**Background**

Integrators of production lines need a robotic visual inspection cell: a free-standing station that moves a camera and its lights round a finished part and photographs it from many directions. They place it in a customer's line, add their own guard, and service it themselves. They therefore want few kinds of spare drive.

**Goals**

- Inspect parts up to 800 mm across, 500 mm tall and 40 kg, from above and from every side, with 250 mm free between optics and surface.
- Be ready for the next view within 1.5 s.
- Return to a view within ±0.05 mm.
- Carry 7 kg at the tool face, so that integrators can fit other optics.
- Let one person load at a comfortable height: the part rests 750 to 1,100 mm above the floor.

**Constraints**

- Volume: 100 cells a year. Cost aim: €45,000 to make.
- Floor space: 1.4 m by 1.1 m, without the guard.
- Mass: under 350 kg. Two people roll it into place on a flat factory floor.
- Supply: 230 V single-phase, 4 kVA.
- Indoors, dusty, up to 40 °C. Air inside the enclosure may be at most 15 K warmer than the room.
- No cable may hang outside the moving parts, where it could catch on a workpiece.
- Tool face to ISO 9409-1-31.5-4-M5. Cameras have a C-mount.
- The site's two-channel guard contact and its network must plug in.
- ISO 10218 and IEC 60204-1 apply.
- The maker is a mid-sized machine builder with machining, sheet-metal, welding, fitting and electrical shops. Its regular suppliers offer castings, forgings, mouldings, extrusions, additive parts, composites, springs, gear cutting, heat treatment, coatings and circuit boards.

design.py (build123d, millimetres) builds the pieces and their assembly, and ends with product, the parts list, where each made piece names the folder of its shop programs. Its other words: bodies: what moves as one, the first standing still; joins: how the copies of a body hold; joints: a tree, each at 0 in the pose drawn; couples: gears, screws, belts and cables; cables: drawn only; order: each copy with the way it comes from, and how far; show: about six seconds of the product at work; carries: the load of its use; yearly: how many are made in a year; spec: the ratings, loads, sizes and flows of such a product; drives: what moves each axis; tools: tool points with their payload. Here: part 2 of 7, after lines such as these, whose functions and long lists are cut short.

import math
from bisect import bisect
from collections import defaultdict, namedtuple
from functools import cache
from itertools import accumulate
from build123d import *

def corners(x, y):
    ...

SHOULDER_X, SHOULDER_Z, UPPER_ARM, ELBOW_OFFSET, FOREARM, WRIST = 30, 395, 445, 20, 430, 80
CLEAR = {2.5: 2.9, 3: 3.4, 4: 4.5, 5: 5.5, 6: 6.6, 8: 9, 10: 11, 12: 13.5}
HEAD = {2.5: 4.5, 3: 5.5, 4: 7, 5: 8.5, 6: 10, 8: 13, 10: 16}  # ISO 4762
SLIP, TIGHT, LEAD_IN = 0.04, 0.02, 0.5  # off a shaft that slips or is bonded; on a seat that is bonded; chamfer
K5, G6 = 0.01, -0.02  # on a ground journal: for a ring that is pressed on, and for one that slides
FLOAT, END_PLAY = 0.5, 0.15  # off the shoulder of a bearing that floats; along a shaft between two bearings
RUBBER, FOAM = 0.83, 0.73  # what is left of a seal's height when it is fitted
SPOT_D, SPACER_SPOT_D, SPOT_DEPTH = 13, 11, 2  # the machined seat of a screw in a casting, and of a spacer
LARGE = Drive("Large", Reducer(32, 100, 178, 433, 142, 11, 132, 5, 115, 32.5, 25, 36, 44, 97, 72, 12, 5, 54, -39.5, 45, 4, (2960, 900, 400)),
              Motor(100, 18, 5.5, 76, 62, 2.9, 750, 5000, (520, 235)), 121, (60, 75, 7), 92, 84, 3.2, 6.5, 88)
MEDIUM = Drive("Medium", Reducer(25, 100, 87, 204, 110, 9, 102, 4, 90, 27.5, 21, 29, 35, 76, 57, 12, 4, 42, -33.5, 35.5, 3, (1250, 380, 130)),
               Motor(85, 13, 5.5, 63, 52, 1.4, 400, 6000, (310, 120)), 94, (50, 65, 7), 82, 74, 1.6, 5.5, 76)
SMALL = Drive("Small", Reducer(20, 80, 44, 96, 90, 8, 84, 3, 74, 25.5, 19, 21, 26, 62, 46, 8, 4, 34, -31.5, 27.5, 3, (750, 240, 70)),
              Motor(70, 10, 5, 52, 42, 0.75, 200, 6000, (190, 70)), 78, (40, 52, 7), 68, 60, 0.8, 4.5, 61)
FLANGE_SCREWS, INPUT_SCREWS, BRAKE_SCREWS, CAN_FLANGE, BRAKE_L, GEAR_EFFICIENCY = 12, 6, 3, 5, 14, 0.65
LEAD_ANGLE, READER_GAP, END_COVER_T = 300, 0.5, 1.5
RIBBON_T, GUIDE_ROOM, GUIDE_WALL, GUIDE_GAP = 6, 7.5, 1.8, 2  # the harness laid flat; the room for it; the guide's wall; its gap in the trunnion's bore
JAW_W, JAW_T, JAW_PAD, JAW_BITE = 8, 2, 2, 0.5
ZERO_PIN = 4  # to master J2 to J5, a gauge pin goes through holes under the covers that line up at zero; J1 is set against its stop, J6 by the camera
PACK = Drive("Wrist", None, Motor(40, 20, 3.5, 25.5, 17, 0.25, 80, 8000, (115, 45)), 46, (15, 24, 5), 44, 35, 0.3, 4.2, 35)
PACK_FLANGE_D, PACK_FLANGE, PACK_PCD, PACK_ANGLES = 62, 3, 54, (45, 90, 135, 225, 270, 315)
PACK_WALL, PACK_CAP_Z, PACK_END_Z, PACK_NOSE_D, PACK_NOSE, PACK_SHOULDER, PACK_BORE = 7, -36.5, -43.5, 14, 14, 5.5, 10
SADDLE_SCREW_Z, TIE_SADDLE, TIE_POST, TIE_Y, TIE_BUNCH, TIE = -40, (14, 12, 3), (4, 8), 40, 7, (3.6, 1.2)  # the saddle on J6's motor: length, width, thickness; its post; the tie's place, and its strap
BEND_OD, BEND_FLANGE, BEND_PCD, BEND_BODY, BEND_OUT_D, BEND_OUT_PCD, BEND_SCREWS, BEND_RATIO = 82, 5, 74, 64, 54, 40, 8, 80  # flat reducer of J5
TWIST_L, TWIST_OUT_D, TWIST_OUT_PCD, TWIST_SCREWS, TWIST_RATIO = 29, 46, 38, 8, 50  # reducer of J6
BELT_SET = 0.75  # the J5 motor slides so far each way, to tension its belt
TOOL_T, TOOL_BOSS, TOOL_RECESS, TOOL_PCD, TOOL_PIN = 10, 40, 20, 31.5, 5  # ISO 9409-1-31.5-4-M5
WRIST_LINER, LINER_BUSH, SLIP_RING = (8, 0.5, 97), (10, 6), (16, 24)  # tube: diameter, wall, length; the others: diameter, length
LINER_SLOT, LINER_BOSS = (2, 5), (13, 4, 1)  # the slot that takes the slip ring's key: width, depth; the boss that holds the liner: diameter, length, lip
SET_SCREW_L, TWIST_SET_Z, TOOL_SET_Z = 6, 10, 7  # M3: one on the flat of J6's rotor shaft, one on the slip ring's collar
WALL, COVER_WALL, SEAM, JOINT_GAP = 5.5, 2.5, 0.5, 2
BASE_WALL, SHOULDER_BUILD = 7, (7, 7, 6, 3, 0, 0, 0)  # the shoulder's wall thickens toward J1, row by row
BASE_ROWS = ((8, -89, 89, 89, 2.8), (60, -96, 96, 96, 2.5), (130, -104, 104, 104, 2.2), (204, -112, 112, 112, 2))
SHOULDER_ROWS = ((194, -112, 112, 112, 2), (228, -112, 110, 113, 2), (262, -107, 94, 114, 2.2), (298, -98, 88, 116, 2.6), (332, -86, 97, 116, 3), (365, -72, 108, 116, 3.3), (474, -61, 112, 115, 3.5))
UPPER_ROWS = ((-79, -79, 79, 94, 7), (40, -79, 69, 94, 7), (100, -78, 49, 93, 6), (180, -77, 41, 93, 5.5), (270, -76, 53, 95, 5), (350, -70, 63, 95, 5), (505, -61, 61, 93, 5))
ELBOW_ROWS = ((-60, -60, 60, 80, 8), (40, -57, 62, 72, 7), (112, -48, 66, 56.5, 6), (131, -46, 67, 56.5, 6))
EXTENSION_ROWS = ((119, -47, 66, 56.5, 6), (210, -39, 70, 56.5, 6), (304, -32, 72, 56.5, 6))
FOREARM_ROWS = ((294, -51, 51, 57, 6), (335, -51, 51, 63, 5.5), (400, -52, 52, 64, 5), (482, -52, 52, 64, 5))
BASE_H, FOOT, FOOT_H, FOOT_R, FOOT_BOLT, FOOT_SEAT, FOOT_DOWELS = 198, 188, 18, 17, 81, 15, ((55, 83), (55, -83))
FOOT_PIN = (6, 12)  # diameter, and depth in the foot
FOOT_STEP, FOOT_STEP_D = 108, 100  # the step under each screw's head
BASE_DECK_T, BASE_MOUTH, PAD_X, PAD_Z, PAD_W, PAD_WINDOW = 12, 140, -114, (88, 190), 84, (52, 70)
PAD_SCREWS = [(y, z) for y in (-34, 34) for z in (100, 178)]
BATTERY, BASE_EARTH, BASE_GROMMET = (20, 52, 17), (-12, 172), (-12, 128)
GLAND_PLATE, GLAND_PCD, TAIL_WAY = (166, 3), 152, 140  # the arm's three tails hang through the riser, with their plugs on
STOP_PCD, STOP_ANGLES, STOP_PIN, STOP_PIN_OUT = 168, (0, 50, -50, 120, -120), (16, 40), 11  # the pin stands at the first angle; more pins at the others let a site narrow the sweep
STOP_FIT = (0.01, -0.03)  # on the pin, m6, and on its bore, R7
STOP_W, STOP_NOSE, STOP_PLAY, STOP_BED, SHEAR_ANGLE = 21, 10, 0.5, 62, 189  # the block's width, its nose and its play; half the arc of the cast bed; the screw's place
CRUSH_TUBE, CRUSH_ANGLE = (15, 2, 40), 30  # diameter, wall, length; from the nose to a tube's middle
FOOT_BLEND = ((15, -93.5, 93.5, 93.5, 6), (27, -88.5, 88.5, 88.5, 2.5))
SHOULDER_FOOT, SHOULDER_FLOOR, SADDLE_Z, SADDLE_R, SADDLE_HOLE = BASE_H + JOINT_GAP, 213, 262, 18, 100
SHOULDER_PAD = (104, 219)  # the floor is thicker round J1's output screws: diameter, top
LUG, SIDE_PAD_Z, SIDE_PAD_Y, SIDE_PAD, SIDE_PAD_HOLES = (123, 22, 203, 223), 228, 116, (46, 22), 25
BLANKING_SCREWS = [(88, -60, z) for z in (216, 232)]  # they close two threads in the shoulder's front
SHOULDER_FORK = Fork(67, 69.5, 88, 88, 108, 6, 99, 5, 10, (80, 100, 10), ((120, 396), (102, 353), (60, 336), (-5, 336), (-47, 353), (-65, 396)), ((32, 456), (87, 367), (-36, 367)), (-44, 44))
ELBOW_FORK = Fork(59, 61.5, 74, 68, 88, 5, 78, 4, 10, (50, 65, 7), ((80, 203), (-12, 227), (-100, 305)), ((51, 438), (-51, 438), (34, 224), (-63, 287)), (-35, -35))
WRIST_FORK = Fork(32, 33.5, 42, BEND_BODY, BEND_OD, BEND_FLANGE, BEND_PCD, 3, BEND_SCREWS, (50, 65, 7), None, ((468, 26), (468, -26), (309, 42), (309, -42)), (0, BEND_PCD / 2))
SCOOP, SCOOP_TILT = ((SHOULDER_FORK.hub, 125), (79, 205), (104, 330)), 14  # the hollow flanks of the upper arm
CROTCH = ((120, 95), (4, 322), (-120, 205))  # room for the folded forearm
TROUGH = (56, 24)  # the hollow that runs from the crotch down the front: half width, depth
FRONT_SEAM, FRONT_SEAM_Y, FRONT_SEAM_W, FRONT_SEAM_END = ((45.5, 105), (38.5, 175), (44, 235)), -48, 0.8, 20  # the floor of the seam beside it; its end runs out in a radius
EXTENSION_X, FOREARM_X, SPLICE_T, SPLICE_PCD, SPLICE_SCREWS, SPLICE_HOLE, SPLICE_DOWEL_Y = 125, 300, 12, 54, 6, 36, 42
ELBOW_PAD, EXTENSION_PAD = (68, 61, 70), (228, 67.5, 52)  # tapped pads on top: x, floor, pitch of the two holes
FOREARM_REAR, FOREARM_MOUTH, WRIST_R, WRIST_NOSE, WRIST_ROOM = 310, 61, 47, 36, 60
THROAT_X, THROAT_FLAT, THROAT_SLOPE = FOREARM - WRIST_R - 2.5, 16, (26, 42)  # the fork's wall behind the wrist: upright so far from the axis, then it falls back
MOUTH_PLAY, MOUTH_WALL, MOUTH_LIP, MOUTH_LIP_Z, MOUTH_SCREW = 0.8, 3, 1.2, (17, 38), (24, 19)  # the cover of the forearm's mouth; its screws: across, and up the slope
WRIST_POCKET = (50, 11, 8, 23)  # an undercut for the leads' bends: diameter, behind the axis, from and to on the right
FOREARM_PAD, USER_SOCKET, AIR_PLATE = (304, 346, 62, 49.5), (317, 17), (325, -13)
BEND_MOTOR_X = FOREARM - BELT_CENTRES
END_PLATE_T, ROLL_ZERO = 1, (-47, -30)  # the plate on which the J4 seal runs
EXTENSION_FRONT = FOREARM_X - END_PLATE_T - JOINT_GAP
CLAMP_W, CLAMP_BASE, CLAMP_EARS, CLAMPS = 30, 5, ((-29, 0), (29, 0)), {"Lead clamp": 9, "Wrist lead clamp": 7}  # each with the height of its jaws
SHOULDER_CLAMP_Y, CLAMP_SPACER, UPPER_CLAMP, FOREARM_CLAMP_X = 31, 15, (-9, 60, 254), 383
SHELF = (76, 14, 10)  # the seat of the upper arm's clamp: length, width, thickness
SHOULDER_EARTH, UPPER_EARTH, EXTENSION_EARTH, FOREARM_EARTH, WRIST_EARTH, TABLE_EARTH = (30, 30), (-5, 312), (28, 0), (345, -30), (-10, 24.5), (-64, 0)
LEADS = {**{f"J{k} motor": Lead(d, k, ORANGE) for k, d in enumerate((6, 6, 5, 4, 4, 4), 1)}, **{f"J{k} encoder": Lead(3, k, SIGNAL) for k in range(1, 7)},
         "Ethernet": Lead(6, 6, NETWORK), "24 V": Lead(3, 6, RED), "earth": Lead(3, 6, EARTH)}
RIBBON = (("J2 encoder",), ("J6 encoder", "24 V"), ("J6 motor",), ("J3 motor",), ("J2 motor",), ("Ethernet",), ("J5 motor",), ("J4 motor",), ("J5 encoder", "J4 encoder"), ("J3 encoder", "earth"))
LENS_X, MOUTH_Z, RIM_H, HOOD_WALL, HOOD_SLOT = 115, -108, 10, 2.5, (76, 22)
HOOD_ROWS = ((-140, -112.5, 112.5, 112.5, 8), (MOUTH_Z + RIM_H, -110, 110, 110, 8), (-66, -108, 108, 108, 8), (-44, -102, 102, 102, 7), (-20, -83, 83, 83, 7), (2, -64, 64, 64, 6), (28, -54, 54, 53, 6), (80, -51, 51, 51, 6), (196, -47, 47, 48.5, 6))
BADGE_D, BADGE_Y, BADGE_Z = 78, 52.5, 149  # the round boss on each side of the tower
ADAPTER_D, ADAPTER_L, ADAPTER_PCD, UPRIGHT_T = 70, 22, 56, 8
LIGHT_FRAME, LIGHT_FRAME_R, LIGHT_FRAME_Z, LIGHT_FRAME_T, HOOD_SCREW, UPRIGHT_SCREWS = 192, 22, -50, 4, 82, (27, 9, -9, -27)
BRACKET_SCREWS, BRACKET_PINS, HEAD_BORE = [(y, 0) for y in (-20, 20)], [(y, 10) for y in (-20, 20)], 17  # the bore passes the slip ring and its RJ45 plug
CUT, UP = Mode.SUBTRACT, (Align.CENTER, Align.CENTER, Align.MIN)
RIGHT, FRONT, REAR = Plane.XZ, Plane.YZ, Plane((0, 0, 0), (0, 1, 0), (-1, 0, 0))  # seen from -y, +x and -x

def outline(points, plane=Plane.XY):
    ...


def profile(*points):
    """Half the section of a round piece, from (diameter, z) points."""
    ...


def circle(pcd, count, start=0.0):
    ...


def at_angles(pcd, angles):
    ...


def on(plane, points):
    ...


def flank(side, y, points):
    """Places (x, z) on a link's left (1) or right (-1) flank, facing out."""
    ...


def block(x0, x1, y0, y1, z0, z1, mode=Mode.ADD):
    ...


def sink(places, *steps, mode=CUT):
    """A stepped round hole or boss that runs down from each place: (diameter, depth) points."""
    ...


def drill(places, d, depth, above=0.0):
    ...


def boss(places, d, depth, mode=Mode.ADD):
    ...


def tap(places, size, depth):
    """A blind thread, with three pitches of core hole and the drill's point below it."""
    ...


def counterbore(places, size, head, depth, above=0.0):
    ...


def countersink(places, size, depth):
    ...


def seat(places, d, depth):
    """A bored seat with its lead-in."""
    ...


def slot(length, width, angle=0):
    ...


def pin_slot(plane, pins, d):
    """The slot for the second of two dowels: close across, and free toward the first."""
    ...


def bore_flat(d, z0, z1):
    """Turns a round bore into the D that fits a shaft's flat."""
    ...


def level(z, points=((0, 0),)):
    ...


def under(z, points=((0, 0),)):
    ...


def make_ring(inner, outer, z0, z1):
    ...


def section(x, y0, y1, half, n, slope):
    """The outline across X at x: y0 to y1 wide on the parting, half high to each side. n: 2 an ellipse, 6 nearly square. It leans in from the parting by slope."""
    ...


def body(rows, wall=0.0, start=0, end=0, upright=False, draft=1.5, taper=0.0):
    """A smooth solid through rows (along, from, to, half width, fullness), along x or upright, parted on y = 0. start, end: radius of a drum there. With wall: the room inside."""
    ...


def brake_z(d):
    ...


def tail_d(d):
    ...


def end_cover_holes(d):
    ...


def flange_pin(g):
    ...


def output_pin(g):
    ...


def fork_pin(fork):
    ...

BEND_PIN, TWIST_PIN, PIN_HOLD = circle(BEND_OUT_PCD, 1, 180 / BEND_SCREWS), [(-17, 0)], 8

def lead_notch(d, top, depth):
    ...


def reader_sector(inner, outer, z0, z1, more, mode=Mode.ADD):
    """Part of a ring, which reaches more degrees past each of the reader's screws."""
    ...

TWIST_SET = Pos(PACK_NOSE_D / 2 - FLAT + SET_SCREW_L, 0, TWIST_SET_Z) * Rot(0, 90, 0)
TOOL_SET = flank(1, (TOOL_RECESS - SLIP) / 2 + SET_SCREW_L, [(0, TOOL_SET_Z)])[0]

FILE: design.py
def make_twist_input():
    with BuildPart() as cam:
        revolve(profile((PACK_NOSE_D, PACK_SHOULDER), (30, PACK_SHOULDER), (30, 15.5), (13, 15.5), (13, 26), (PACK_BORE, 26), (PACK_BORE, PACK_NOSE + 0.5), (PACK_NOSE_D, PACK_NOSE + 0.5)), Axis.Z)
        bore_flat(PACK_NOSE_D, PACK_SHOULDER, PACK_NOSE + 0.5)
        drill([TWIST_SET], 3, SET_SCREW_L, above=5)
    return cam.part


def tool_flange_profile():
    return ((LINER_BUSH[0], -2.5), (25, -2.5), (26 - SLIP, -2), (26 - SLIP, 0), (TWIST_OUT_D, 0), (TWIST_OUT_D, 4), (TOOL_BOSS - SLIP, 4), (TOOL_BOSS - SLIP, TOOL_T - LEAD_IN), (TOOL_BOSS - 1, TOOL_T),
            (TOOL_RECESS + 1, TOOL_T), (TOOL_RECESS, TOOL_T - LEAD_IN), (TOOL_RECESS, TOOL_T - 6), (LINER_BUSH[0], TOOL_T - 6))


def make_tool_flange():
    with BuildPart() as flange:
        revolve(profile(*tool_flange_profile()), Axis.Z)
        counterbore(level(TOOL_T, circle(TWIST_OUT_PCD, TWIST_SCREWS, 22.5)), 3, 6.5, TOOL_T)
        drill(level(TOOL_T, circle(TOOL_PCD, 4, 45)), 5, TOOL_T)
        drill(level(TOOL_T, circle(TOOL_PCD, 1)), TOOL_PIN, TOOL_T)
        drill(level(TOOL_T, TWIST_PIN), 3, TOOL_T)
        drill([TOOL_SET], 3, SET_SCREW_L + 1, above=5)
    return flange.part


def make_wrist_liner():
    """The slot in its end keeps the slip ring's shaft from turning, and lets it be drawn out."""
    (d, _, length), (width, depth) = WRIST_LINER, LINER_SLOT
    with BuildPart() as liner:
        add(make_round_tube(*WRIST_LINER))
        block(-d, d, -width / 2, width / 2, length - depth, length, CUT)
    return liner.part


# A liner keeps the cables off a spinning shaft: the hole that it is bonded in, its diameter, its bore and its length.
LINERS, BOND, LINER_SOCKET = {"Base liner": (34, 34, 30, 134), "Forearm liner": (25, 19, 15.7, 102)}, 0.3, (21.5, 9)


def liner_profile(name):
    """A liner with a thick head has a socket in it for a grommet."""
    (hole, od, bore, length), (socket, deep) = LINERS[name], LINER_SOCKET
    neck, mouth = ([(hole - BOND, -deep - 1.5), (od - BOND, -deep - 1.5)], [(bore, -deep), (socket, -deep), (socket, 1), (socket + 1, 1.5)]) if hole > od else ([], [(bore, -1.5), (bore + 3, 1.5)])
    return ((hole + 4, 1.5), (hole + 4, 0), (hole - BOND, 0), *neck, (od - BOND, -length), (bore + 1, -length), (bore, 1 - length), *mouth)


def make_liner(name):
    with BuildPart() as liner:
        revolve(profile(*liner_profile(name)), Axis.Z)
    return liner.part


# A cover on each brake shuts in the spinning shaft and the encoder's ring, and steadies the liner if there is one.
# Each: drive, hole for the liner, and its guide: the fork, the way that the harness leaves, the jaw's distance from the axis, the room for the harness's width, and the joint.
Guide = namedtuple("Guide", "fork angle jaw width joint")
GUIDES = {"J2": Guide(SHOULDER_FORK, 90, 7, 42, 2), "J3": Guide(ELBOW_FORK, 0, 33, 33, 3)}
END_COVERS = {"J1 motor cover": (LARGE, LINERS["Base liner"][1] + 1, None), "J2 motor cover": (LARGE, 0, GUIDES["J2"]), "J3 motor cover": (MEDIUM, 0, GUIDES["J3"]), "Medium motor cover": (MEDIUM, 0, None),
              "Small motor cover": (SMALL, LINERS["Forearm liner"][1] + 1, None), "Wrist motor cover": (PACK, WRIST_LINER[0] + BOND, None)}
JAW_POST = RIBBON_T - JAW_BITE + JAW_PAD


def cover_back(d, turn=0):
    """The back of a motor's cover, z pointing away from the motor."""
    return Pos(0, 0, brake_z(d) - BRAKE_L - END_COVER_T) * Rot(0, 0, turn) * Rot(180, 0, 0)


def jaw_screws(guide, x=0):
    return [(x, side * (guide.width + JAW_W) / 2) for side in (1, -1)]


def jaw_outline(guide, play=0.0):
    return slot(guide.width + 2 * JAW_W + 1 + 2 * play, JAW_W + 1 + 2 * play, 90)


def ribbon(joint):
    """The harness laid flat at a joint: each lead or pair, with its width and its place across."""
    piles = [pile for pile in RIBBON if LEADS[pile[0]].last >= joint]
    widths = [LEADS[pile[0]].d for pile in piles]
    return [(pile, d, edge - (d + sum(widths)) / 2) for pile, d, edge in zip(piles, widths, accumulate(widths))]


def lead_guide(guide):
    """It stands on z = 0, and the harness leaves it along x, under a roof that covers the trunnion's end and the bearing's inner ring."""
    journal, _, width = guide.fork.bearing
    sleeve, roof = trunnion_bore(guide.fork) - 2 * GUIDE_GAP, GUIDE_ROOM + GUIDE_WALL
    bore, rim, top = sleeve - 2 * GUIDE_WALL, journal + 9, roof + width / 2
    with BuildPart() as ring:
        revolve(profile((bore + 4, 0), (rim, 0), (rim, roof), (sleeve, roof), (sleeve, top), (bore + 1.2, top), (bore, top - 1.5), (bore, roof), (bore + 1, GUIDE_ROOM + 0.6), (bore + 4, GUIDE_ROOM)), Axis.Z)
        block(0, rim, -guide.width / 2, guide.width / 2, 0, GUIDE_ROOM, CUT)
        boss(level(JAW_POST, jaw_screws(guide, guide.jaw)), JAW_W, JAW_POST + END_COVER_T - 0.4)
        extrude(Pos(guide.jaw, 0, JAW_POST) * jaw_outline(guide, 0.3), JAW_T, dir=(0, 0, 1), mode=CUT)
    return ring.part


def make_end_cover(name):
    d, hole, guide = END_COVERS[name]
    z, (boss_d, boss_l, lip) = brake_z(d) - BRAKE_L, LINER_BOSS
    back = z - END_COVER_T
    with BuildPart() as cover:
        boss(level(z), d.brake_d, END_COVER_T)
        drill(level(z), tail_d(d) + 9.6, 0.4)
        if d is PACK:
            boss(level(back), boss_d, boss_l + lip)  # the liner is bonded in it, behind a lip that keeps the lead off its edge
            sink(under(back - boss_l - lip), (hole, 0), (hole - 1.6, 0.8 * lip), (hole - 1.6, lip))
        else:
            reader_sector(tail_d(d) - 5, tail_d(d), back, back - 2.5, 19)  # rib
        if guide:
            with Locations(cover_back(d, guide.angle)):
                add(lead_guide(guide))
                drill(level(JAW_POST, jaw_screws(guide, guide.jaw)), 4, JAW_POST)
                for pile, width, across in ribbon(guide.joint):  # a stepped bed lifts every lead to the same height under the jaw
                    if width * len(pile) < RIBBON_T:
                        block(guide.jaw - JAW_W / 2, guide.jaw + JAW_W / 2, -across - width / 2, -across + width / 2, 0, RIBBON_T - width * len(pile))
        reader_sector(tail_d(d), d.brake_d + 2, z, back - 5, 14, CUT)
        if hole:
            drill(level(z), hole, END_COVER_T + boss_l)
        lead_notch(d, z, END_COVER_T + 5)
        counterbore(under(back, end_cover_holes(d)), 2.5, 0, END_COVER_T, above=12)
    return cover.part


def make_lead_jaw(axis):
    guide = GUIDES[axis]
    with BuildPart() as jaw:
        extrude(jaw_outline(guide), JAW_T)
        countersink(level(JAW_T, jaw_screws(guide)), 3, JAW_T)
    return jaw.part


SADDLE_SCREW = Pos(-PACK.can / 2, 0, SADDLE_SCREW_Z) * Rot(0, -90, 0)


def make_tie_saddle():
    """It sits on J6's motor can at z = 0, x toward the flange, and its post reaches into the wrist's trunnion: there the leads are tied to the wrist."""
    (length, width, thickness), (deep, wide) = TIE_SADDLE, TIE_POST
    face = TIE_BUNCH / 2 + 0.5
    with BuildPart() as saddle_:
        block(face + deep - length, face + deep, -width / 2, width / 2, -1, thickness)
        block(face, face + deep, -wide / 2, wide / 2, 0, TIE_Y + TIE[0] - PACK.can / 2)
        fillet(saddle_.edges().filter_by(Axis.Z), 1)
        with Locations(Pos(0, 0, -PACK.can / 2) * Rot(0, 90, 0)):
            Cylinder((PACK.can - SLIP) / 2, 2 * length, mode=CUT)
        countersink(level(thickness), 3, thickness + 1)
    return saddle_.part


def output_face(fork):
    """How far the reducer's output lies from the middle of its fork."""
    return fork.hub + 1


def fork_circle(fork):
    return circle(fork.pcd, fork.count, 180 / fork.count + 90)


# Output flange and trunnion: z runs out from the cheek's seat.
def output_flange_profile(fork, g):
    face, pilot = output_face(fork) - fork.seat, g.shaft + 5 - SLIP
    return ((g.bore, face - 2.5), (pilot - 1, face - 2.5), (pilot, face - 2), (pilot, face), (fork.bore - 1, face), (fork.bore - SLIP, face + LEAD_IN), (fork.bore - SLIP, 0), (fork.flange_d, 0),
            (fork.flange_d, fork.flange), (g.bore, fork.flange))


def make_output_flange(fork, g):
    with BuildPart() as flange:
        revolve(profile(*output_flange_profile(fork, g)), Axis.Z)
        drill(level(fork.flange, fork_circle(fork)), CLEAR[fork.screw], fork.flange)
        drill(level(fork.flange, circle(g.out_pcd, g.out_n)), CLEAR[g.out_screw], 40)
        drill(level(fork.flange, output_pin(g)), g.out_screw, 40)
        drill(level(fork.flange, fork_pin(fork)), fork.screw, fork.flange)
    return flange.part


def trunnion_bore(fork):
    return fork.bearing[0] - 7


def trunnion_profile(fork, stock=0.0):
    """The journal slides into its bearing by hand, and lets it float."""
    journal, _, width = fork.bearing
    race, bore = fork.hub - fork.seat, trunnion_bore(fork)
    cheek, ground = fork.gap - fork.seat, journal + G6 + stock
    return ((bore, race - width + 1.5), (bore + 3, race - width), (journal - 1, race - width), (ground, race - width + LEAD_IN), (ground, race + FLOAT), (journal + 4, race + FLOAT), (journal + 4, cheek), (fork.bore - 1, cheek),
            (fork.bore - SLIP, cheek + LEAD_IN), (fork.bore - SLIP, 0), (fork.flange_d, 0), (fork.flange_d, fork.flange), (bore + 8, fork.flange), (bore, fork.flange - 4))


def make_trunnion(fork):
    with BuildPart() as trunnion:
        revolve(profile(*trunnion_profile(fork)), Axis.Z)
        drill(level(fork.flange, fork_circle(fork)), CLEAR[fork.screw], fork.flange)
        if fork is WRIST_FORK:
            drill(level(fork.flange, [fork.zero]), ZERO_PIN + 1.5, fork.flange)
    return trunnion.part


# Dust seals, at their free height: rubber lips between machined faces, foam wipers between the cast faces of the forks.
SEALS = {"J1 seal": (206, 220, round(JOINT_GAP / RUBBER, 1)), "J4 seal": (93, 100, round(JOINT_GAP / RUBBER, 1))}
WIPERS = {name: (*ring, round((fork.gap - fork.hub) / FOAM, 1)) for name, ring, fork in (("J2 seal", (144, 152), SHOULDER_FORK), ("J3 seal", (112, 118), ELBOW_FORK))}


def make_face_seal(inner, outer, height):
    with BuildPart() as seal:
        revolve(profile((inner, 0), (outer, 0), (outer, height), (outer - 2, height), (inner, height / 2)), Axis.Z)
    return seal.part


def make_wiper(inner, outer, height):
    """Its flanks slope from well below the fork's gap, so that the cheeks ride up on it."""
    crest = (inner + outer) / 2
    with BuildPart() as wiper:
        revolve(profile((inner, 0), (outer, 0), (outer, height - 1.5), (crest + 0.8, height), (crest - 0.8, height), (inner, height - 1.5)), Axis.Z)
    return wiper.part


# ---------------------------------------------------------------- base
BASE_SEAT_Z = SHOULDER_FOOT + 2 - LARGE.gear.out_z
BASE_DECK_Z = BASE_SEAT_Z - CAN_FLANGE
GLAND_SEAT = GLAND_PLATE[1] + 0.5
DRAFT = math.tan(math.radians(1.5))


def drafted(x0, x1, z0, z1, half, r):
    """A block with round corners that tapers from the parting y = 0 to both sides."""
    def ring(y):
        with BuildSketch(Plane.XZ.offset(-y)) as sketch:
            with Locations(((x0 + x1) / 2, (z0 + z1) / 2)):
                RectangleRounded(x1 - x0 - 2 * DRAFT * abs(y), z1 - z0 - 2 * DRAFT * abs(y), r)
        return sketch.sketch.face().outer_wire()
    return Solid.make_loft([ring(-half), ring(0), ring(half)], ruled=True)


@cache
def base_skin():
    with BuildPart() as skin:
        add(drafted(-FOOT / 2 - 1, FOOT / 2 + 1, -6, FOOT_H + 2, FOOT / 2, 3))
        edge = FOOT / 2 + 5
        corner = [(edge - FOOT_R, edge), (edge, edge - FOOT_R), (edge, edge)]
        for sx, sy in corners(1, 1):
            extrude(outline([(sx * x, sy * y) for x, y in corner], Plane.XY.offset(-10)), 40, dir=(0, 0, 1), mode=CUT)
        add(body(BASE_ROWS, upright=True))
        add(body(FOOT_BLEND, upright=True))
        add(drafted(PAD_X - 4, -80, PAD_Z[0], PAD_Z[1] + 4, PAD_W / 2, 5))  # connector pad
    return skin.part


@cache
def base_room():
    with BuildPart() as room:
        add(body(BASE_ROWS, BASE_WALL, upright=True))
        block(-150, 150, -150, 150, 0, FOOT_H, CUT)
        block(-150, 150, -150, 150, BASE_DECK_Z - BASE_DECK_T, 250, CUT)
        block(-150, -92, -PAD_W / 2, PAD_W / 2, PAD_Z[0], 200, CUT)
        boss(level(FOOT_H + 1), BASE_MOUTH, FOOT_H + 10)
        with BuildSketch(FRONT.offset(-80)):
            with Locations((0, PAD_Z[0] + 8 + PAD_WINDOW[1] / 2 - 4)):
                RectangleRounded(PAD_WINDOW[0], PAD_WINDOW[1] - 8, 8)
        extrude(amount=-45)
    return room.part


STOP_TOP, SHEAR_SCREW = BASE_DECK_Z + CRUSH_TUBE[0], circle(STOP_PCD, 1, SHEAR_ANGLE)
# Each crush tube stands on an end of the stop block, z pointing away from it.
CRUSH_PLACES = [Rot(0, 0, 180 + side * CRUSH_ANGLE) * Pos(STOP_PCD / 2 - 1, -side * CRUSH_TUBE[2] / 2, BASE_DECK_Z + CRUSH_TUBE[0] / 2) * Rot(-90 * side, 0, 0) for side in (1, -1)]


def stop_arc(inner, outer, top, ends=None):
    """Part of a ring on the base's deck, behind the reducer; ends: how far along the crush tubes it is cut square to them."""
    with BuildPart() as arc:
        with Locations(Rot(0, 0, 180 - STOP_BED)):
            add(Solid.revolve(profile((inner, BASE_DECK_Z), (outer, BASE_DECK_Z), (outer, top), (inner, top)), 2 * STOP_BED, Axis.Z))
        if ends is not None:
            with Locations(*[place * Pos(0, 0, ends) for place in CRUSH_PLACES]):
                Box(80, 80, 80, align=UP, mode=CUT)
    return arc.part


def stop_channel(stock=0):
    """The way of the stop block and its tubes."""
    with BuildPart() as channel:
        add(stop_arc(LARGE.gear.od, STOP_PCD + STOP_W + 2 * (STOP_PLAY - stock), BASE_H, CRUSH_TUBE[2] + STOP_PLAY / 2 - stock))
        fillet(channel.edges().filter_by(Axis.Z).sort_by_distance((0, 0, 0))[-2:], 3.2)
    return channel.part


def base_well(stock):
    """The open top of the base, down to the deck that carries the J1 cartridge, and to the bed of the stop."""
    od = LARGE.gear.od
    with BuildPart() as well:
        revolve(profile((0, BASE_DECK_Z + stock), (od + 38, BASE_DECK_Z + stock), (od + 46, BASE_DECK_Z + 4), (od + 60, BASE_H + 8), (0, BASE_H + 8)), Axis.Z)
        add(stop_arc(od + 12, od + 70, STOP_TOP) - stop_channel(stock), mode=CUT)
    return well.part


def make_stop_block():
    with BuildPart() as stop:
        add(stop_arc(STOP_PCD - STOP_W, STOP_PCD + STOP_W, SHOULDER_FOOT - 1, 0))
        for side in (1, -1):
            block(-STOP_PCD, 0, side * STOP_NOSE / 2, side * 50, STOP_TOP, SHOULDER_FOOT, CUT)
        sink(level(STOP_TOP, SHEAR_SCREW), (HEAD[4] + 0.5, 0), (HEAD[4] + 0.5, 4.5), (CLEAR[4], 4.5), (CLEAR[4], CRUSH_TUBE[0]))
    return stop.part


def make_round_tube(d, wall, length):
    return make_ring(d - 2 * wall, d, 0, length)


def make_base():
    g = LARGE.gear
    with BuildPart() as base:
        add(base_skin())
        add(base_room(), mode=CUT)
        add(base_well(2), mode=CUT)
        block(-150, 150, -150, 150, -20, 0, CUT)
        block(-150, 150, -150, 150, BASE_H, 250, CUT)
        block(-150, PAD_X, -60, 60, 60, 250, CUT)
        drill(level(BASE_H), g.od + 8, BASE_H - BASE_DECK_Z)
        seat(level(BASE_DECK_Z), LARGE.can, BASE_DECK_T + 1)
        drill(level(BASE_DECK_Z, circle(g.pcd, FLANGE_SCREWS, 15)), g.screw, BASE_DECK_T + 1)
        drill(level(BASE_DECK_Z, flange_pin(g)), g.screw, BASE_DECK_T + 1)
        add(stop_channel(), mode=CUT)
        drill(level(BASE_DECK_Z, SHEAR_SCREW), 4, BASE_DECK_T + 1)
        drill(under(0), GLAND_PLATE[0] + 1, GLAND_SEAT)
        tap(under(GLAND_SEAT, circle(GLAND_PCD, 4, 45)), 4, 9)
        drill(level(FOOT_SEAT + 10, corners(FOOT_STEP, FOOT_STEP)), FOOT_STEP_D, 10)
        drill(level(FOOT_SEAT, corners(FOOT_BOLT, FOOT_BOLT)), CLEAR[10], FOOT_SEAT)
        drill(under(0, FOOT_DOWELS[:1]), *FOOT_PIN)
        extrude(pin_slot(Plane.XY, FOOT_DOWELS, FOOT_PIN[0]), FOOT_PIN[1], dir=(0, 0, 1), mode=CUT)
        tap(on(REAR.offset(-PAD_X), [(y, -z) for y, z in PAD_SCREWS]), 4, 9)
        tap(on(REAR.offset(-PAD_X), [(-BASE_EARTH[0], -BASE_EARTH[1])]), 6, 8.5)
    return base.part


# ---------------------------------------------------------------- shoulder
STOP_PIN_TOP, STOP_BORES = SHOULDER_FOOT - STOP_PIN_OUT + STOP_PIN[1], at_angles(STOP_PCD, STOP_ANGLES)
SHOULDER_THREADS = [(x, -SHOULDER_CLAMP_Y) for x, _ in CLAMP_EARS] + [SHOULDER_EARTH]
SHOULDER_SEAT = SHOULDER_PAD[1] - SPOT_DEPTH
BLANKING_PLACES = [Pos(at) * FRONT.location for at in BLANKING_SCREWS]


def cover_region(fork, top, grow=0.0):
    """What a side cover takes of its link, seen from the side: all above its seam, which is one arc, or two with a straight between them."""
    seam = [(x, 0, z - grow) for x, z in fork.seam]
    arcs = [Edge.make_three_point_arc(*seam[k:k + 3]) for k in range(0, len(seam), 3)]
    straights = [Edge.make_line(a @ 1, b @ 0) for a, b in zip(arcs, arcs[1:])]
    return Face(Wire([*arcs, *straights, *Wire.make_polygon([seam[-1], (seam[-1][0], 0, top), (seam[0][0], 0, top), seam[0]], close=False).edges()]))


def beyond_seat(region, fork, side, stock=0.0):
    return Solid.extrude(Pos(0, side * (fork.seat + stock), 0) * region, (0, side * 45, 0))


def saddle(grow=0.0):
    """The gap between the shoulder's cheeks."""
    with BuildSketch(FRONT) as gap:
        with Locations((0, SADDLE_Z - grow)):
            RectangleRounded(2 * (SHOULDER_FORK.gap + grow), 300, SADDLE_R + grow, align=(Align.CENTER, Align.MIN))
    return gap.sketch


def shoulder_body(wall=0.0):
    return body(SHOULDER_ROWS, wall, end=79, upright=True)


@cache
def shoulder_skin():
    with BuildPart() as skin:
        add(shoulder_body())
        add(drafted(95, LUG[0], LUG[2], LUG[3], LUG[1] / 2, 3))  # the lug shows which way J1 points
        for side in (1, -1):
            with BuildSketch(Plane(flank(side, 100, [(0, SIDE_PAD_Z)])[0])):
                SlotOverall(SIDE_PAD[0] + 1, SIDE_PAD[1] + 1)
            extrude(amount=SIDE_PAD_Y + 2 - 100, taper=2)
    return skin.part


@cache
def shoulder_room():
    fork = SHOULDER_FORK
    with BuildPart() as room:
        add(body(tuple((z, a + more, b - more, half - more, n) for (z, a, b, half, n), more in zip(SHOULDER_ROWS, SHOULDER_BUILD)), WALL, end=79, upright=True))
        extrude(saddle(WALL), 150, both=True, mode=CUT)
        block(-150, 150, -150, 150, 150, SHOULDER_FLOOR, CUT)
        boss(level(STOP_PIN_TOP, STOP_BORES), 2.5 * STOP_PIN[0], STOP_PIN[1], CUT)
        boss(level(SHOULDER_PAD[1]), SHOULDER_PAD[0], 10, CUT)
        for side in (1, -1):
            boss(flank(side, 130, [(SHOULDER_X, SHOULDER_Z)]), fork.flange_d + 3, 130 - fork.gap, CUT)
            boss(flank(side, 130, fork.screws), 13, 130 - fork.gap, CUT)
        boss(level(SADDLE_Z + 5), SADDLE_HOLE, 20)
    return room.part


def fork_holes(fork, x, z, sides=(1, -1)):
    """The bore and bolt circle in each cheek, the threads of its cover, the dowel on the drive's side and the mastering hole on the other."""
    driven, through = 1 if fork is WRIST_FORK else -1, fork.seat - fork.gap + 1
    drill([flank(driven, fork.seat, [(x, z)])[0] * Pos(*fork_pin(fork)[0])], fork.screw, through)
    drill(flank(-driven, fork.seat, [(x + fork.zero[0], z + fork.zero[1])]), ZERO_PIN, through)
    for side in sides:
        hub = flank(side, fork.seat, [(x, z)])[0]
        seat([hub], fork.bore, through)
        if fork is WRIST_FORK:
            drill([hub * Pos(u, v) for u, v in fork_circle(fork)], fork.screw, through)
        else:
            tap([hub * Pos(u, v) for u, v in fork_circle(fork)], fork.screw, 2.3 * fork.screw if fork is SHOULDER_FORK else 2 * fork.screw)
        if fork is WRIST_FORK:
            drill(flank(side, fork.seat, fork.screws[:2]), 3, through)
        tap(flank(side, fork.seat, fork.screws[2 * (fork is WRIST_FORK):]), 3, 8)


def make_shoulder():
    g, fork, through = LARGE.gear, SHOULDER_FORK, SHOULDER_PAD[1] - SHOULDER_FOOT + 1
    with BuildPart() as shoulder:
        add(shoulder_skin())
        add(shoulder_room(), mode=CUT)
        extrude(saddle(), 150, both=True, mode=CUT)
        block(-150, 150, -150, 150, 150, SHOULDER_FOOT, CUT)
        for side in (1, -1):
            add(beyond_seat(cover_region(fork, 500, SEAM), fork, side), mode=CUT)
            block(-40, 40, side * SIDE_PAD_Y, side * 130, SHOULDER_FOOT, 250, CUT)
            drill(flank(side, SIDE_PAD_Y, [(x * SIDE_PAD_HOLES / 2, SIDE_PAD_Z) for x in (1, -1)]), 5, 18)
        fork_holes(fork, SHOULDER_X, SHOULDER_Z)
        seat(under(SHOULDER_FOOT), g.out_d, 2)
        drill(under(SHOULDER_FOOT), LINERS["Base liner"][0], through)
        drill(under(SHOULDER_FOOT, circle(g.out_pcd, g.out_n)), CLEAR[g.out_screw], through)
        drill(under(SHOULDER_FOOT, output_pin(g)), g.out_screw, through)
        drill(under(SHOULDER_FOOT, SHOULDER_THREADS), 4, through)
        drill(level(SHOULDER_PAD[1], circle(g.out_pcd, g.out_n) + [SHOULDER_EARTH]), SPOT_D, SPOT_DEPTH)
        drill(level(SHOULDER_PAD[1], SHOULDER_THREADS[:2]), SPACER_SPOT_D, SPOT_DEPTH)
        seat(under(SHOULDER_FOOT, STOP_BORES), STOP_PIN[0] + STOP_FIT[1], STOP_PIN_TOP - SHOULDER_FOOT + 1)
        sink(BLANKING_PLACES, (9, -10), (9, 0), (4, 0), (4, 14))
    return shoulder.part

def make_cover(skin, room, region, fork, side):
    """A side cover: the link's skin outside its seat, with a column for each screw."""
    with BuildPart() as hollow:
        add(room)
        boss(flank(1, fork.seat + 40, fork.screws), 9, 45, CUT)
    with BuildPart() as cover:
        add(skin)
        add(beyond_seat(region, fork, 1), mode=Mode.INTERSECT)
        add(hollow.part, mode=CUT)
        counterbore(flank(1, fork.seat + 4, fork.screws), 3, 0, 5, above=40)
        if side < 0:
            mirror(about=Plane.XZ, mode=Mode.REPLACE)
    return cover.part


def make_shoulder_cover(side):
    return make_cover(shoulder_body(), shoulder_body(COVER_WALL), cover_region(SHOULDER_FORK, 500), SHOULDER_FORK, side)


# ---------------------------------------------------------------- upper arm
SHELF_PLACE = flank(1, UPPER_CLAMP[1], [UPPER_CLAMP[::2]])[0]


def scoop(side, inward=0.0):
    """What is hollowed from one flank, so that the arm can fold between the shoulder's cheeks."""
    a, b, c = [(-200, side * (y - inward), z) for y, z in SCOOP]
    ways = [Vector(0, 0, 1), Vector(0, 0.2 * side, 1).normalized()]
    rim = Wire.make_polygon([c, (-200, side * 130, c[2]), (-200, side * 130, -130), (-200, a[1], -130), a], close=False)
    return Rot(0, SCOOP_TILT, 0) * Solid.extrude(Face(Wire([Edge.make_spline([a, b, c], ways), *rim.edges()])), (400, 0, 0))


def crotch(grow=0.0):
    (x0, z0), (x1, z1), (x2, z2) = CROTCH
    with BuildSketch(Plane.XZ) as gap:
        Polygon((x0, z0 - 2.2 * grow), (x0, 540), (x2, 540), (x2, z2 - 1.4 * grow), (x1 - 0.45 * grow, z1 - 1.7 * grow), align=None)
        fillet([v for v in gap.vertices() if x2 < v.X < x0], 20 - grow)
    return gap.sketch


def trough(grow=0.0):
    low, high = (Vector(x, 0, z) for x, z in CROTCH[:2])
    with BuildSketch(Plane(low, (0, 1, 0), high - low)) as across:
        Ellipse(TROUGH[0] + grow, TROUGH[1] + grow)
    return Solid.extrude(across.sketch.face(), high - low)


def front_seam():
    """The middle of the slot whose edge is the seam's floor."""
    return Edge.make_three_point_arc(*[(x + FRONT_SEAM_END, z) for x, z in FRONT_SEAM])


@cache
def upper_body(wall=0.0):
    with BuildPart() as arm:
        add(body(UPPER_ROWS, wall, 79, 60, upright=True))
        for side in (1, -1):
            add(scoop(side, wall), mode=CUT)
    return arm.part


def hub_deck(fork, d):
    """Where the cartridge's can seats in a hub, from the middle toward the right."""
    return output_face(fork) - d.gear.out_z - CAN_FLANGE


def hub_walls(fork, d):
    """Leaves the metal round a cartridge's flange and round the far bearing."""
    boss(flank(-1, 100, [(0, 0)]), d.gear.od + 14, 100 - hub_deck(fork, d) + 2.4 * d.gear.screw, CUT)
    boss(flank(1, 100, [(0, 0)]), fork.bearing[1] + 16, 100 - fork.hub + fork.bearing[2] + 1.5, CUT)


def hub_holes(fork, d):
    g, deck = d.gear, hub_deck(fork, d)
    drill(flank(-1, fork.hub + 1, [(0, 0)]), g.od + 1.5, fork.hub + 1 - deck)
    seat(flank(-1, deck, [(0, 0)]), d.can, 2.4 * g.screw + 1)
    drill(flank(-1, deck, circle(g.pcd, FLANGE_SCREWS, 15) + flange_pin(g)), g.screw, 2.4 * g.screw + 1)
    seat(flank(1, fork.hub, [(0, 0)]), fork.bearing[1] + TIGHT, fork.bearing[2])
    drill(flank(1, fork.hub, [(0, 0)]), fork.bearing[1] - 3, fork.bearing[2] + 2.5)
    drill(flank(1, fork.hub, [fork.zero]), ZERO_PIN, WALL + 0.5, 1)


@cache
def upper_room():
    fork = ELBOW_FORK
    with BuildPart() as room:
        add(upper_body(WALL))
        extrude(crotch(WALL), fork.gap + WALL, both=True, mode=CUT)
        add(trough(WALL), mode=CUT)
        hub_walls(SHOULDER_FORK, LARGE)
        for side in (1, -1):
            boss(flank(side, 110, [(0, UPPER_ARM)]), fork.flange_d + 2, 110 - fork.gap, CUT)
            boss(flank(side, 110, fork.screws), 15, 110 - fork.gap, CUT)
        boss(flank(-1, 110, [UPPER_EARTH]), 11, 110 - fork.gap, CUT)
        (_, y, z), (_, width, thickness) = UPPER_CLAMP, SHELF
        block(-100, 60, y - thickness, y + SPOT_DEPTH, z - width / 2, z + width / 2, CUT)  # a rib across the left opening
    return room.part


def make_upper_arm():
    fork = ELBOW_FORK
    with BuildPart() as arm:
        add(upper_body())
        add(upper_room(), mode=CUT)
        extrude(crotch(), fork.gap, both=True, mode=CUT)
        add(trough(), mode=CUT)
        with BuildSketch(RIGHT.offset(-FRONT_SEAM_Y)):
            SlotArc(front_seam(), 2 * FRONT_SEAM_END)
        extrude(amount=FRONT_SEAM_W, mode=CUT)
        for side in (1, -1):
            add(beyond_seat(cover_region(fork, 530, SEAM), fork, side), mode=CUT)
        fork_holes(fork, 0, UPPER_ARM)
        tap(flank(-1, fork.seat, [UPPER_EARTH]), 4, 7.5)
        with BuildSketch(Plane(SHELF_PLACE)):
            RectangleRounded(SHELF[0], SHELF[1] + 4, SHELF[1] / 2)
        extrude(amount=fork.gap + WALL + 1 - UPPER_CLAMP[1], mode=CUT)
        drill([SHELF_PLACE * Pos(at) for at in CLAMP_EARS], 4, SHELF[2] + 1)
        hub_holes(SHOULDER_FORK, LARGE)
    return arm.part


def make_upper_cover(side):
    return make_cover(upper_body(), upper_body(COVER_WALL), cover_region(ELBOW_FORK, 530), ELBOW_FORK, side)


# ---------------------------------------------------------------- elbow and its extension
@cache
def elbow_body(wall=0.0):
    with BuildPart() as elbow:
        add(body(ELBOW_ROWS, wall, 60))
        block(-100, 200, wall - ELBOW_FORK.hub, ELBOW_FORK.hub - wall, -100, 100, Mode.INTERSECT)
    return elbow.part


def pad_points(pad):
    return [(pad[0], side * pad[2] / 2) for side in (1, -1)]


def top_pad(pad):
    """A machined strip with two threads, for the user's fittings."""
    with Locations((pad[0], 0, pad[1])):
        add(Solid.extrude(slot(pad[2] + 16, 16, 90), (0, 0, 15)), mode=CUT)
    tap(level(pad[1], pad_points(pad)), 4, 6)


def splice(x, points, way=FRONT):
    """Places (y, z) about the J4 axis, on a cross section of the elbow."""
    return [Pos(x, y, ELBOW_OFFSET + z) * Rot(0, 90 * way.z_dir.X, 0) for y, z in points]


SPLICE_DOWELS = [(SPLICE_DOWEL_Y, 0), (-SPLICE_DOWEL_Y, 0)]


@cache
def elbow_room():
    with BuildPart() as room:
        add(elbow_body(WALL))
        hub_walls(ELBOW_FORK, MEDIUM)
        block(EXTENSION_X - SPLICE_T, 200, -100, 100, -100, 100, CUT)
        boss(level(80, pad_points(ELBOW_PAD)), 13, 80 - ELBOW_PAD[1] + 11, CUT)
        boss(splice(EXTENSION_X + 8, [(0, 0)]), SPLICE_HOLE, SPLICE_T + 10)
    return room.part


def make_elbow():
    with BuildPart() as elbow:
        add(elbow_body())
        add(elbow_room(), mode=CUT)
        block(EXTENSION_X, 200, -100, 100, -100, 100, CUT)
        hub_holes(ELBOW_FORK, MEDIUM)
        drill(flank(1, ELBOW_FORK.hub, jaw_screws(GUIDES["J3"], GUIDES["J3"].jaw)), CLEAR[4], 10, 1)  # for the key
        drill(splice(EXTENSION_X, circle(SPLICE_PCD, SPLICE_SCREWS, 30)), 5, SPLICE_T + 1)
        drill(splice(EXTENSION_X, SPLICE_DOWELS), 6, 8)
        top_pad(ELBOW_PAD)
    return elbow.part


ROLL_SEAT_X = FOREARM_X + 2 - SMALL.gear.out_z
ROLL_DECK_X = ROLL_SEAT_X - CAN_FLANGE


def across_roll(points):
    """Points on the J4 cartridge, as (y, z) about its axis."""
    return [(v, -u) for u, v in points]


@cache
def extension_room():
    with BuildPart() as room:
        add(body(EXTENSION_ROWS, WALL))
        block(100, EXTENSION_X + SPLICE_T + SPOT_DEPTH, -100, 100, -100, 100, CUT)
        block(ROLL_DECK_X - 8, 320, -100, 100, -100, 100, CUT)
        boss(level(80, pad_points(EXTENSION_PAD)), 13, 80 - EXTENSION_PAD[1] + 11, CUT)
        boss(splice(EXTENSION_X + SPLICE_T + 4, [(0, 0)]), SPLICE_HOLE, SPLICE_T + 12)
    return room.part


def make_extension():
    g = SMALL.gear
    with BuildPart() as tube:
        add(body(EXTENSION_ROWS))
        add(extension_room(), mode=CUT)
        block(EXTENSION_X, EXTENSION_FRONT, -100, 100, -100, 100, Mode.INTERSECT)
        drill(splice(FOREARM_X, [(0, 0)]), g.od + 1.5, FOREARM_X - ROLL_DECK_X)
        seat(splice(ROLL_DECK_X, [(0, 0)]), SMALL.can, 9)
        drill(splice(ROLL_DECK_X, circle(g.pcd, FLANGE_SCREWS, 15) + across_roll(flange_pin(g))), g.screw, 9)
        drill(splice(EXTENSION_FRONT, [ROLL_ZERO]), ZERO_PIN, 8)
        drill(splice(EXTENSION_X, [EXTENSION_EARTH], REAR), 4, SPLICE_T + 1)
        drill(splice(EXTENSION_X, circle(SPLICE_PCD, SPLICE_SCREWS, 30), REAR), CLEAR[5], SPLICE_T + 1)
        drill(splice(EXTENSION_X + SPLICE_T + SPOT_DEPTH, circle(SPLICE_PCD, SPLICE_SCREWS, 30) + [EXTENSION_EARTH]), SPOT_D, SPOT_DEPTH)
        drill(splice(EXTENSION_X, SPLICE_DOWELS, REAR), 6.1, 9)
        top_pad(EXTENSION_PAD)
    return tube.part


# ---------------------------------------------------------------- forearm and wrist
def forearm_body(wall=0.0):
    return body(FOREARM_ROWS, wall, end=52)


def wrist_gap(grow=0.0):
    """Room for the wrist, and for its nose at both ends of J5."""
    x, back, top = THROAT_X - grow, THROAT_SLOPE[0], THROAT_FLAT + THROAT_SLOPE[1]
    with BuildSketch(Plane.XZ) as gap:
        Polygon((x, THROAT_FLAT), (x - back, top), (500, top), (500, -top), (x - back, -top), (x, -THROAT_FLAT), align=None)
    return gap.sketch


THROAT_LEAN = math.atan2(*THROAT_SLOPE)
MOUTH_SCREWS = [Rot(turn, 0, 0) * Pos(THROAT_X, side * MOUTH_SCREW[0], THROAT_FLAT) * Rot(0, 90 - math.degrees(THROAT_LEAN), 0) * Pos(-MOUTH_SCREW[1], 0) for turn in (0, 180) for side in (1, -1)]


def forearm_region():
    return outline([(FOREARM_X + SEAM, -70), (500, -70), (500, 70), (FOREARM_X + SEAM, 70)], Plane.XZ)


# The cell uses neither air nor the user's signal lines: the ports are plugged, and the socket is capped.
AIR_SCREWS, AIR_PORTS = [(AIR_PLATE[0] + x, AIR_PLATE[1] + y) for x, y in corners(16, 11)], [(x, y) for x in (-10, 0, 10) for y in (-5, 5)]
SOCKET_SCREWS = [(USER_SOCKET[0] + 9 * k, USER_SOCKET[1] + 9 * k) for k in (1, -1)]


@cache
def forearm_room():
    fork = WRIST_FORK
    with BuildPart() as room:
        add(forearm_body(WALL + 2))
        block(FOREARM_REAR, 400, 0.5 - fork.gap, fork.gap - 0.5, -60, 60, Mode.INTERSECT)
        extrude(wrist_gap(WALL), 50, both=True, mode=CUT)
        boss(on(FRONT.offset(390), [(0, 0)]), FOREARM_MOUTH, 45)
        with Locations(FRONT.offset(FOREARM_REAR)):
            add(make_ring(SMALL.gear.out_pcd - SPOT_D - 3, SMALL.gear.out_pcd + SPOT_D + 4, -1, SPOT_DEPTH), mode=CUT)  # for the seats of J4's output screws
        with BuildSketch(RIGHT.offset(30)):
            with Locations((FOREARM_REAR + 18, 0)):
                RectangleRounded(30, 44, 10)  # cable way to the right cover
        extrude(amount=20)
    return room.part


def make_forearm():
    g, fork, (x0, x1, width, floor) = SMALL.gear, WRIST_FORK, FOREARM_PAD
    with BuildPart() as forearm:
        add(forearm_body())
        add(forearm_room(), mode=CUT)
        extrude(wrist_gap(), fork.gap, both=True, mode=CUT)
        block(FOREARM_X, 500, -fork.seat, fork.seat, -70, 70, Mode.INTERSECT)
        fork_holes(fork, FOREARM, 0)
        motor = flank(1, fork.seat, [(BEND_MOTOR_X, 0)])[0]
        seat([motor], PACK.can + 2 * BELT_SET, 10)
        drill([motor * Pos(u, v) for u, v in circle(PACK_PCD, 4, 45)], 3, 10)
        seat(on(REAR.offset(-FOREARM_X), [(0, 0)]), g.out_d, 2)
        drill(on(REAR.offset(-FOREARM_X), [(0, 0)]), LINERS["Forearm liner"][0], 11)
        drill(on(REAR.offset(-FOREARM_X), circle(g.out_pcd, g.out_n)), CLEAR[g.out_screw], 11)
        drill(on(FRONT.offset(FOREARM_REAR + SPOT_DEPTH), circle(g.out_pcd, g.out_n)), SPOT_D, SPOT_DEPTH)
        drill(on(FRONT.offset(FOREARM_REAR + SPOT_DEPTH), across_roll(output_pin(g))), g.out_screw, 12)
        drill(MOUTH_SCREWS, 3, WALL)
        drill(flank(-1, fork.seat, [(FOREARM_CLAMP_X, z) for z, _ in CLAMP_EARS] + [FOREARM_EARTH]), 4, 10)
        with BuildSketch(Plane.XY.offset(floor)):
            with Locations(((x0 + x1) / 2, 0)):
                RectangleRounded(x1 - x0, width, 4.5)
        extrude(amount=10, mode=CUT)
        drill(level(floor, AIR_SCREWS[::3] + SOCKET_SCREWS[:1]), 3, 9)
        tap(level(floor, AIR_SCREWS[1:3] + SOCKET_SCREWS[1:]), 3, 7)
        drill(level(floor, [USER_SOCKET]), 13, 9)
    return forearm.part


def make_forearm_cover():
    """The recesses of the two screws at its round end are open to the rim."""
    fork, recess = WRIST_FORK, HEAD[3] + 1
    with BuildPart() as cover:
        add(make_cover(forearm_body(), forearm_body(COVER_WALL), forearm_region(), fork, 1))
        with Locations(*[Pos(x, fork.seat + 4, z) * Rot(0, -math.degrees(math.atan2(z, x - FOREARM)), 0) for x, z in fork.screws[:2]]):
            Box(recess, 40, recess, align=(Align.MIN, Align.MIN, Align.CENTER), mode=CUT)
    return cover.part


def make_mouth_cover():
    """It shuts the hole through which J4's output screws are driven: flush behind the wrist, with a lip on each slope; it is bedded in sealant."""
    half, (low, high) = WRIST_FORK.gap - 1, MOUTH_LIP_Z
    with BuildPart() as cover:
        for side in (1, -1):
            block(350, 390, -half, half, side * low, side * high)
        extrude(wrist_gap(), half, both=True, mode=Mode.INTERSECT)
        boss(on(FRONT.offset(390), [(0, 0)]), FOREARM_MOUTH - 2 * MOUTH_PLAY, 40)
        extrude(wrist_gap(MOUTH_WALL), half, both=True, mode=Mode.INTERSECT)
        extrude(wrist_gap(-MOUTH_LIP / math.cos(THROAT_LEAN)), half, both=True, mode=CUT)
        block(THROAT_X, 400, -half, half, -high, high, CUT)
        drill(MOUTH_SCREWS, CLEAR[3], 0.1, above=2 * MOUTH_LIP)
    return cover.part


def make_end_plate():
    """It gives the J4 seal a whole face, and shuts the ends of both covers; x points down."""
    _, z0, z1, half, n = FOREARM_ROWS[0]
    with BuildPart() as plate:
        extrude(Face(Plane((0, 0, 0), (0, 0, 1), (0, 1, 0)) * section(0, z0, z1, half + 0.5, n, DRAFT)), END_PLATE_T, dir=(0, 0, 1))
        drill(level(END_PLATE_T), SMALL.gear.out_d + 0.3, END_PLATE_T)
        drill(level(END_PLATE_T, [(-ROLL_ZERO[1], ROLL_ZERO[0])]), ZERO_PIN + 0.1, END_PLATE_T)
    return plate.part


def make_air_plate():
    with BuildPart() as plate:
        with BuildSketch():
            RectangleRounded(40, 30, 4)
        extrude(amount=3)
        drill(level(3, [(x - AIR_PLATE[0], y - AIR_PLATE[1]) for x, y in AIR_SCREWS]), CLEAR[3], 3)
        drill(level(3, AIR_PORTS), 5, 3)
    return plate.part


def make_user_socket():
    with BuildPart() as socket:
        with BuildSketch():
            RectangleRounded(25, 25, 3)
        extrude(amount=2.5)
        revolve(profile((0, -10), (12.6, -10), (12.6, 1), (17, 1), (17, 6), (19, 6), (19, 14), (17, 15), (0, 15)), Axis.Z)
        drill(level(2.5, [(x - USER_SOCKET[0], y - USER_SOCKET[1]) for x, y in SOCKET_SCREWS]), CLEAR[3], 3)
    return socket.part


WRIST_FLOOR, WRIST_DEPTH = WRIST_FORK.hub - 5.5, 74


def make_wrist_body():
    fork = WRIST_FORK
    with BuildPart() as wrist:
        with BuildSketch(Plane.XZ):
            Circle(WRIST_R)
            with Locations((WRIST_NOSE, 0)):
                Rectangle(30, 100, align=(Align.MIN, Align.CENTER), mode=CUT)
        extrude(amount=fork.hub, both=True)
        seat(flank(-1, fork.hub, [(0, 0)]), fork.bearing[1] + TIGHT, fork.bearing[2])
        drill(flank(-1, fork.hub, [(0, 0)]), WRIST_ROOM, fork.hub + WRIST_FLOOR)
        d, behind, start, end = WRIST_POCKET
        drill(flank(-1, end, [(-behind, 0)]), d, end - start)
        seat(flank(1, fork.hub, [(0, 0)]), BEND_OUT_D, 1.5)
        drill(flank(1, fork.hub, circle(BEND_OUT_PCD, BEND_SCREWS)), CLEAR[3], 6)
        drill(flank(1, fork.hub, [(u, -v) for u, v in BEND_PIN] + [WRIST_EARTH]), 3, 6)
        drill(flank(-1, fork.hub, [fork.zero]), ZERO_PIN, 8)
        seat(on(FRONT.offset(WRIST_NOSE), [(0, 0)]), PACK.can, WRIST_DEPTH)
        tap(on(FRONT.offset(WRIST_NOSE), at_angles(PACK_PCD, PACK_ANGLES)), 3, 7.5)
    return wrist.part


# ---------------------------------------------------------------- optical head
@cache
def hood_body(wall=0.0):
    with BuildPart() as shape:
        add(body(HOOD_ROWS, wall, end=47, upright=True, draft=0, taper=0.03))
        block(-150, 150, -150, 150, -150, MOUTH_Z + RIM_H - wall, CUT)
    return shape.part


@cache
def hood_core():
    """The room inside the hood, and the slot through which the wrist comes in."""
    width, top = HOOD_SLOT
    shelf, posts = LIGHT_FRAME_Z + LIGHT_FRAME_T, corners(HOOD_SCREW, HOOD_SCREW)
    with BuildPart() as notch:
        with BuildSketch(FRONT.offset(-30)) as side:
            Polygon((-width / 2 - 3, top - 140), (width / 2 + 3, top - 140), (width / 2 - 2, top), (2 - width / 2, top), align=None)
            fillet(side.vertices().group_by(Axis.Y)[-1], 26)
        extrude(amount=-100)
        add(hood_body(), mode=Mode.INTERSECT)
    with BuildPart() as core:
        add(hood_body(HOOD_WALL))
        with Locations(*level(shelf, posts)):  # bosses for the inserts
            add(Solid.revolve(profile((0, 13.5), (4.4, 13.5), (5, 6.5), (5, 0), (9, 0), (10.5, 40), (0, 40)), 360, Axis.Z), mode=CUT)
        add(notch.part)
    return core.part


def make_hood():
    """Built about the lens axis."""
    with BuildPart() as hood:
        add(hood_body())
        add(hood_core(), mode=CUT)
    return hood.part


def make_badge():
    """Bonded on, so that the hood leaves a plain mould."""
    with BuildPart() as badge:
        sink(flank(1, BADGE_Y, [(0, BADGE_Z)]), (BADGE_D - 5, 0), (BADGE_D, 1.5), (BADGE_D, 12), mode=Mode.ADD)
        with Locations((0, SLIP)):
            add(hood_body(), mode=CUT)
    return badge.part


def make_rim():
    _, y0, y1, half, n = HOOD_ROWS[1]
    with BuildPart() as rim:
        for inset, mode in ((0, Mode.ADD), (4.5, CUT)):
            extrude(Face(Plane((0, 0, 0), (0, 0, 1), (0, 1, 0)) * section(0, y0 + inset, y1 - inset, half - inset, n, 0)), RIM_H, dir=(0, 0, 1), mode=mode)
        block(-120, -90, -HOOD_SLOT[0] / 2 - 2, HOOD_SLOT[0] / 2 + 2, 0, RIM_H, CUT)
    return rim.part


def adapter_profile():
    return ((HEAD_BORE, 0), (TOOL_BOSS, 0), (TOOL_BOSS, -2.5), (TOOL_BOSS + 1, -3), (ADAPTER_D - 4, -3), (ADAPTER_D, -1), (ADAPTER_D, ADAPTER_L), (HEAD_BORE, ADAPTER_L))


def make_adapter():
    with BuildPart() as adapter:
        revolve(profile(*adapter_profile()), Axis.Z)
        counterbore(level(ADAPTER_L, circle(TOOL_PCD, 4, 45)), 5, ADAPTER_L - 12, ADAPTER_L)
        tap(level(ADAPTER_L, circle(ADAPTER_PCD, 4, 45)), 5, 14)
        drill(level(ADAPTER_L, circle(TOOL_PCD, 1)), TOOL_PIN + 0.1, ADAPTER_L)
    return adapter.part
